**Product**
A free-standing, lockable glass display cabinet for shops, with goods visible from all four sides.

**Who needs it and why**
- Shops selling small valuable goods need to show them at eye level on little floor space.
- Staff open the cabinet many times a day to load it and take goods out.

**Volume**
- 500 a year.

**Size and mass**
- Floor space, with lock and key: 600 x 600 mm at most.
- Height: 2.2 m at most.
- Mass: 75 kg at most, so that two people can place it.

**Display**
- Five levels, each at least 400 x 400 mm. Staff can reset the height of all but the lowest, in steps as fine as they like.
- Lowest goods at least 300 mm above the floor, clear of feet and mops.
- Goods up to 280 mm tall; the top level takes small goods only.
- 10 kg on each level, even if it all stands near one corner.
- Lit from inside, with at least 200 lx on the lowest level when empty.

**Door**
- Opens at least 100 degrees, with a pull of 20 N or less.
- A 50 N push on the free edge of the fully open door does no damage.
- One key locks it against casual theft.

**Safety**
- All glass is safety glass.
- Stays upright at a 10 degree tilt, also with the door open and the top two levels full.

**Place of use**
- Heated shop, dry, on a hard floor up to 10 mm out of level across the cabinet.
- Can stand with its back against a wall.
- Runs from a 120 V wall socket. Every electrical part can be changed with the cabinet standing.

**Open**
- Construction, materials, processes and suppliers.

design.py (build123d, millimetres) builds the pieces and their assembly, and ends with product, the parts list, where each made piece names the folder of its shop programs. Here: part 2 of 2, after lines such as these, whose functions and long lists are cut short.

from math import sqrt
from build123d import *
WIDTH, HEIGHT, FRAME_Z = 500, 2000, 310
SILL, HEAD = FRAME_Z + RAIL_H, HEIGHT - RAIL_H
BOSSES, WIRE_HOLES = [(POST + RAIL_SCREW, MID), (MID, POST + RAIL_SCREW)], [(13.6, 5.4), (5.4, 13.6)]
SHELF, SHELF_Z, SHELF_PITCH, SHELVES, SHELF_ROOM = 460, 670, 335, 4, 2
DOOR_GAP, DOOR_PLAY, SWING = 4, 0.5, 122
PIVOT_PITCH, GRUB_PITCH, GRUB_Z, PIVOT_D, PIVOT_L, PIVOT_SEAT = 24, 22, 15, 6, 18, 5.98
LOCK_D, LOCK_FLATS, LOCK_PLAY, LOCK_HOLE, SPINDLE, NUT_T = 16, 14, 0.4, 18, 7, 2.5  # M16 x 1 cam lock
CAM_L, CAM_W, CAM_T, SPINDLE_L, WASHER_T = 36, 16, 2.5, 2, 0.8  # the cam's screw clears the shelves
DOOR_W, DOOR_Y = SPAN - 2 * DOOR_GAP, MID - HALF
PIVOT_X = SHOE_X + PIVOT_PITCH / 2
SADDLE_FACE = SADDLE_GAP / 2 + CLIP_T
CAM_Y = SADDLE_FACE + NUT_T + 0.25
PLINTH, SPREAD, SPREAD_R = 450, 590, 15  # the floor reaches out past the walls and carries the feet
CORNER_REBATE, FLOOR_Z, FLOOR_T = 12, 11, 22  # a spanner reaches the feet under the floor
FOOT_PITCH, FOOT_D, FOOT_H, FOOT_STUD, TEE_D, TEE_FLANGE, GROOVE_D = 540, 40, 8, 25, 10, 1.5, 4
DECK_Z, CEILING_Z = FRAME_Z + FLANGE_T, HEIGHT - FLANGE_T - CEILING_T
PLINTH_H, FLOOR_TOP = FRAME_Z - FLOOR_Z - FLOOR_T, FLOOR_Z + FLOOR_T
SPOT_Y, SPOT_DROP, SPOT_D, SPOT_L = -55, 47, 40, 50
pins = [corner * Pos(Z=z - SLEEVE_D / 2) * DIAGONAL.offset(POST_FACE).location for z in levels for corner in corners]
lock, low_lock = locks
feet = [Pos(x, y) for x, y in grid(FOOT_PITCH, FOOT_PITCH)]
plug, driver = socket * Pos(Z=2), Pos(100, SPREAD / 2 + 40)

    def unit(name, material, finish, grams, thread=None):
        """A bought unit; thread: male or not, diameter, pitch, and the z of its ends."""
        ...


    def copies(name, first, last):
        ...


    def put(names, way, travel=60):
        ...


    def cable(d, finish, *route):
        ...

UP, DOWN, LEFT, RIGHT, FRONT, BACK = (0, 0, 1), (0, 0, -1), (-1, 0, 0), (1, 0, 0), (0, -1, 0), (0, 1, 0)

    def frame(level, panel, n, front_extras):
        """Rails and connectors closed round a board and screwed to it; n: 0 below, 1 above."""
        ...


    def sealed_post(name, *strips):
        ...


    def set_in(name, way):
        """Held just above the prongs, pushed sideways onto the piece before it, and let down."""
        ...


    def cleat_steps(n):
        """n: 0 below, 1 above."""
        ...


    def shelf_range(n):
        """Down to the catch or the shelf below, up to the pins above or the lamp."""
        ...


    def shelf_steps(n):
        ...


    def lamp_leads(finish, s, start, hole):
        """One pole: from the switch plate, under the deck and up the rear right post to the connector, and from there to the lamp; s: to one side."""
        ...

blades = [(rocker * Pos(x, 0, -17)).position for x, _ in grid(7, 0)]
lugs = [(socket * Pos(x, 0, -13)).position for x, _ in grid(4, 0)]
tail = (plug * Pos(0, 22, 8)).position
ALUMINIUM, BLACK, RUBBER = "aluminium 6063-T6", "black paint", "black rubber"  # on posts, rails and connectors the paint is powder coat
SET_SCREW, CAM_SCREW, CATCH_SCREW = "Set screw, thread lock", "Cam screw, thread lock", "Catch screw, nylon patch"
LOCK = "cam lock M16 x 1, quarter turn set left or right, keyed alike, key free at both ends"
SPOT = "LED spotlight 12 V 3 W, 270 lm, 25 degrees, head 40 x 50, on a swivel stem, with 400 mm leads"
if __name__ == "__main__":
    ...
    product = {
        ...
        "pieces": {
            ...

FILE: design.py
            "Lock body": unit(LOCK, "zinc", "chrome", 25, (True, LOCK_D, 1, -SADDLE_FACE, SADDLE_FACE + NUT_T)),
            "Lock plug": unit(LOCK, "zinc", "chrome", 15, (False, 4, 0.7, CAM_Y + SPINDLE_L, CAM_Y + SPINDLE_L - 6.5)),
            "Lock nut": unit("panel nut M16 x 1, sold with the cam lock", "steel", "chrome", 3, (False, LOCK_D, 1, 0, NUT_T)),
            "Key": unit("key for the cam lock", "brass", "nickel", 7),
            "Magnetic catch": unit("magnetic door catch 15 N", "ABS", "black plastic", 18),
            "Tee nut": unit("pronged tee nut M8", "steel", "zinc steel", 7, (False, 8, 1.25, -TEE_FLANGE, 11)),
            "Leveller": unit("levelling foot M8 x 25, base 40, 13 across flats", "steel", "black plastic", 40, (True, 8, 1.25, FOOT_H, FOOT_H + FOOT_STUD)),
            "Spot stem": unit(SPOT, "aluminium", "chrome", 39),
            "Spot lamp": unit(SPOT, "aluminium", "chrome", 110),
            "LED driver": unit("plug-in power supply 120 V to 12 V 12 W, class 2, fused, NEMA 1-15P, with its 12 V lead", "PC V0", "black plastic", 90),
            "Lamp connector": unit("two-pole push-in wire connector 3 A, releasable, self-adhesive", "PA6", "white plastic", 2),
            "Power plug": unit("angled DC plug 5.5 x 2.1, moulded on the power supply's lead", "PVC", "black plastic", 5),
            "Rocker switch": {"bought": "SWITCH rocker"}, "Power socket": {"bought": "JACK 5.5x2.1"}, "Socket nut": {"bought": "ISO4035 M8x1"},
        },
        "bodies": {
            "case": [],
            "door": ["Door-1", "Strike-1", *copies("Lock saddle", 1, 2), *copies("Lock body", 1, 2), *copies("Lock nut", 1, 2),
                     *copies("Lock sleeve", 1, 2), *copies("Edge pad", 1, 2), *copies("Lock pad", 1, 4),
                     *copies("Shoe", 1, 2), *copies("Pivot pin", 1, 2), *copies("Liner", 1, 3), *copies("Pressure plate", 1, 2), *copies(SET_SCREW, 1, 4)],
            "plug": ["Lock plug-1", "Cam-1", "Cam washer-1", f"{CAM_SCREW}-1"],
            "lower plug": ["Lock plug-2", "Cam-2", "Cam washer-2", f"{CAM_SCREW}-2"],
            "key": ["Key-1"],
            "lamp": ["Spot lamp-1"],
            **{f"shelf {n}": [f"Shelf-{n}", *[c for name in ("Pin bolt", "Pin barrel", "Pin sleeve") for c in copies(name, 4 * n - 3, 4 * n)]]
               for n in range(1, SHELVES + 1)},
            **{f"foot {n}": [f"Leveller-{n}"] for n in range(1, 5)},
        },
        "joins": [
            *[[f"Corner cap-{i}", f"Connector-{i}", "glue"] for i in range(1, 9)],
            *[[f"Pin sleeve-{i}", f"Pin barrel-{i}", "press"] for i in range(1, len(pins) + 1)],  # stretched on
            *[[f"Shelf-{i // 4 + 1}", f"Pin sleeve-{i + 1}", "rests"] for i in range(len(pins))],
            *[[f"{edge} seal-{i + 1}", f"Pane-{pane + 1}", "clamp"] for i in range(6) for edge, pane in (("Post", i // 2), ("Rail", i % 3))],
            ["Stop strip-1", "Post-1", "clamp"], ["Buffer strip-1", "Hinge post-1", "clamp"],  # their barbed legs spring outward in the channel
            ["Bush-1", "Lower door rail-1", "press"], ["Bush-2", "Upper door rail-1", "press"],
            *[[f"Pivot pin-{i}", f"Shoe-{i}", "press"] for i in (1, 2)],
            *[[name, "Door-1", "clamp"] for name in copies("Liner", 1, 3)], ["Strike-1", "Liner-3", "clamp"],
            *[[name, "Door-1", "glue"] for name in copies("Edge pad", 1, 2)],
            *[[f"Plinth {end}-1", side, "glue"] for end in ("front", "back") for side in ("Plinth side-1", "Switch side-1")],
            *[[name, "Plinth floor-1", "press"] for name in copies("Tee nut", 1, 4)],  # held by their prongs
            *[[f"Lead sleeve-{i + 1}", f"Connector-{3 + i // 2 * 4}", "press"] for i in range(4)],
            ["Rocker switch-1", "Switch plate-1", "snap"], ["Lamp connector-1", "Ceiling-1", "glue"],
            ["Power plug-1", "Power socket-1", "press"],  # held by the socket's contact spring
        ],
        "joints": [
            {"name": "door", "type": "hinge", "on": "case", "moves": "door", "at": [PIVOT_X, DOOR_Y, SILL], "axis": UP,
             "range": [0, SWING], "holds_by": ["Magnetic catch-1", "Strike-1"]},
            {"name": "lock", "type": "hinge", "on": "door", "moves": "plug", "at": list(lock.position), "axis": FRONT,
             "range": [0, 90], "holds_by": ["Lock body-1", "Lock plug-1"]},
            {"name": "lower lock", "type": "hinge", "on": "door", "moves": "lower plug", "at": list(low_lock.position), "axis": BACK,
             "range": [0, 90], "holds_by": ["Lock body-2", "Lock plug-2"]},
            # The key also comes out of an open lock, to work the other one
            {"name": "key", "type": "slide", "on": "plug", "moves": "key", "at": list(lock.position), "axis": FRONT,
             "range": [0, 30], "after": {"lock": 90}, "comes_out": True},
            {"name": "aim", "type": "ball", "on": "case", "moves": "lamp", "at": [0, SPOT_Y, CEILING_Z - SPOT_DROP], "axis": UP,
             "range": [-30, 30], "holds_by": ["Spot stem-1", "Spot lamp-1"]},
            # Each of a shelf's four pins is slackened and slid by itself
            *[{"name": f"height {n + 1}", "type": "slide", "on": "case", "moves": f"shelf {n + 1}", "at": list(pins[4 * n].position), "axis": UP,
               "range": shelf_range(n), "holds_by": [f"Pin barrel-{4 * n + 1}", "Post-1"]} for n in range(SHELVES)],
            # A foot stays on the floor and raises its corner, by 11 mm at most with its nut fully engaged
            *[{"name": f"level {n}", "type": "screw", "on": "case", "moves": f"foot {n}", "at": list(at.position), "axis": DOWN, "pitch": 1.25,
               "range": [360 / 1.25 * mm for mm in (FOOT_H + TEE_FLANGE - FLOOR_Z, FOOT_STUD)], "comes_out": True}
              for n, at in enumerate(feet, 1)],
        ],
        "stops": [{"joint": "door", "at": 0, "between": ["Door-1", "Stop strip-1"]},
                  {"joint": "door", "at": SWING, "between": ["Shoe-1", "Buffer strip-1"]}],  # both shoes meet it
        "cables": [  # the supply's twin lead is 1.8 m long; the post's leads have 150 mm of slack behind the switch plate
            cable(3.5, RUBBER, ((driver * Pos(32, 0, 14)).position, RIGHT), ((tail.X, SPREAD / 2 + 10, FLOOR_TOP + 12), FRONT), ((tail.X, tail.Y, 120), UP), (tail, UP)),
            cable(1.5, "red plastic", (lugs[1], LEFT), (blades[0], RIGHT)),
            *lamp_leads("red plastic", -0.6, blades[1], WIRE_HOLES[0]), *lamp_leads(RUBBER, 0.6, lugs[0], WIRE_HOLES[1]),
        ],
        # The post's two leads are laid under the deck and out of the plinth's window as the plinth goes on, and their bare ends are drawn up
        # through corners and post as these go on. Lamp connector and switch plate are wired last, from outside, with the case standing.
        "order": [
            {"group": "plinth", "steps": [
                {"put": ["Plinth back-1"]}, put(["Plinth side-1", "Switch side-1"], FRONT), put("Plinth front-1", FRONT), *cleat_steps(1)]},
            {"group": "inlet", "steps": [{"put": ["Switch plate-1"]}, put(["Rocker switch-1", "Power socket-1"], RIGHT), put("Socket nut-1", LEFT)]},
            {"group": "floor", "steps": [{"put": ["Plinth floor-1"]}, put(copies("Tee nut", 1, 4), DOWN), put(copies("Leveller", 1, 4), DOWN)]},
            {"group": "top", "steps": [
                *frame("Upper", "Ceiling-1", 1, []), put(["Spot stem-1", "Spot lamp-1"], DOWN), put(copies("Panel screw", 17, 18), DOWN)]},
            {"group": "door", "steps": [
                {"put": ["Door-1"]}, put(["Liner-1", "Liner-3"], DOWN), put("Liner-2", UP), put("Strike-1", DOWN),
                *[{"group": f"shoe {i}", "steps": [{"put": [f"Shoe-{i}"]}, put(f"Pivot pin-{i}", way)]} for i, way in ((1, DOWN), (2, UP))],
                put("@shoe 1", DOWN), put("@shoe 2", UP), put(copies("Pressure plate", 1, 2), RIGHT), put(copies(SET_SCREW, 1, 4), BACK),
                put(copies("Lock sleeve", 1, 2), FRONT), put(["Lock pad-1", "Lock pad-3"], FRONT), put(["Lock pad-2", "Lock pad-4"], BACK),
                *[put(f"{name}-{i}", way) for name in ("Edge pad", "Lock saddle") for i, way in ((1, UP), (2, DOWN))],
                put(copies("Lock body", 1, 2) + copies("Lock plug", 1, 2), FRONT),
                *[put(copies(name, 1, 2), BACK) for name in ("Lock nut", "Cam", "Cam washer", CAM_SCREW)]]},
            sealed_post("Post-1", ("Stop strip-1", RIGHT), ("Post seal-6", BACK)), sealed_post("Post-3", ("Post seal-5", FRONT), ("Post seal-4", RIGHT)),
            sealed_post("Post-2", ("Post seal-3", LEFT), ("Post seal-2", FRONT)), sealed_post("Hinge post-1", ("Post seal-1", BACK), ("Buffer strip-1", LEFT)),
            *frame("Lower", "Deck-1", 0, [put("Magnetic catch-1", BACK), put(copies(CATCH_SCREW, 1, 2), BACK)]),
            put("@plinth", DOWN), put(copies("Wood screw", 9, 12), DOWN, FRAME_Z), *cleat_steps(0), put("@floor", DOWN), put(copies("Wood screw", 13, 16), DOWN),
            put("@Post-1", UP), set_in("Pane-3", BACK), set_in("@Post-3", BACK), set_in("Pane-2", RIGHT), set_in("@Post-2", RIGHT),

            set_in("Pane-1", FRONT), set_in("@Hinge post-1", FRONT), put(copies("Lead sleeve", 1, 2), DOWN), put(copies("Post screw", 1, 4), DOWN),
            *[step for n in range(SHELVES) for step in shelf_steps(n)],
            {"put": ["@door"], "path": [[0, 0, PIVOT_L], [0, -60, 0]]}, put("@top", UP, 100),
            put(copies("Lead sleeve", 3, 4), UP), put(copies("Post screw", 5, 8), UP),             # The lower caps come in over the plinth's floor, and then up
            *[{"put": copies("Corner cap", i, i + 1), "path": [[0, 0, -60], [0, y, 0]]} for i, y in ((1, -100), (3, 100))],
            put(copies("Corner cap", 5, 8), UP),
            put("Lamp connector-1", UP), put("@inlet", RIGHT), put(copies("Pan screw", 1, 4), RIGHT),
            put("Key-1", FRONT), put("Power plug-1", RIGHT), put("LED driver-1", UP),
        ],
        "show": [{"light": True, "seconds": 0.8}, {"move": {"door": 110}, "seconds": 2}, {"move": {"aim.tilt": 20}, "seconds": 0.6},
                 {"move": {"door": 0}, "seconds": 1.8}, {"move": {"lock": 90}, "seconds": 0.8},
                 {"move": {"lower lock": 90}, "seconds": 0.8}],
        "carries": [{"on": [name], "newtons": 100} for name in copies("Shelf", 1, SHELVES) + ["Deck-1"]],
        # The plinth's floor is as deep as it is wide; only the power supply stands out of that.
        "spec": {"size": [SPREAD, None, HEIGHT], "grams": 70000, "volts": 120, "watts": 3.6, "loads": [{"joint": "door", "newtons": 50}]},
    }
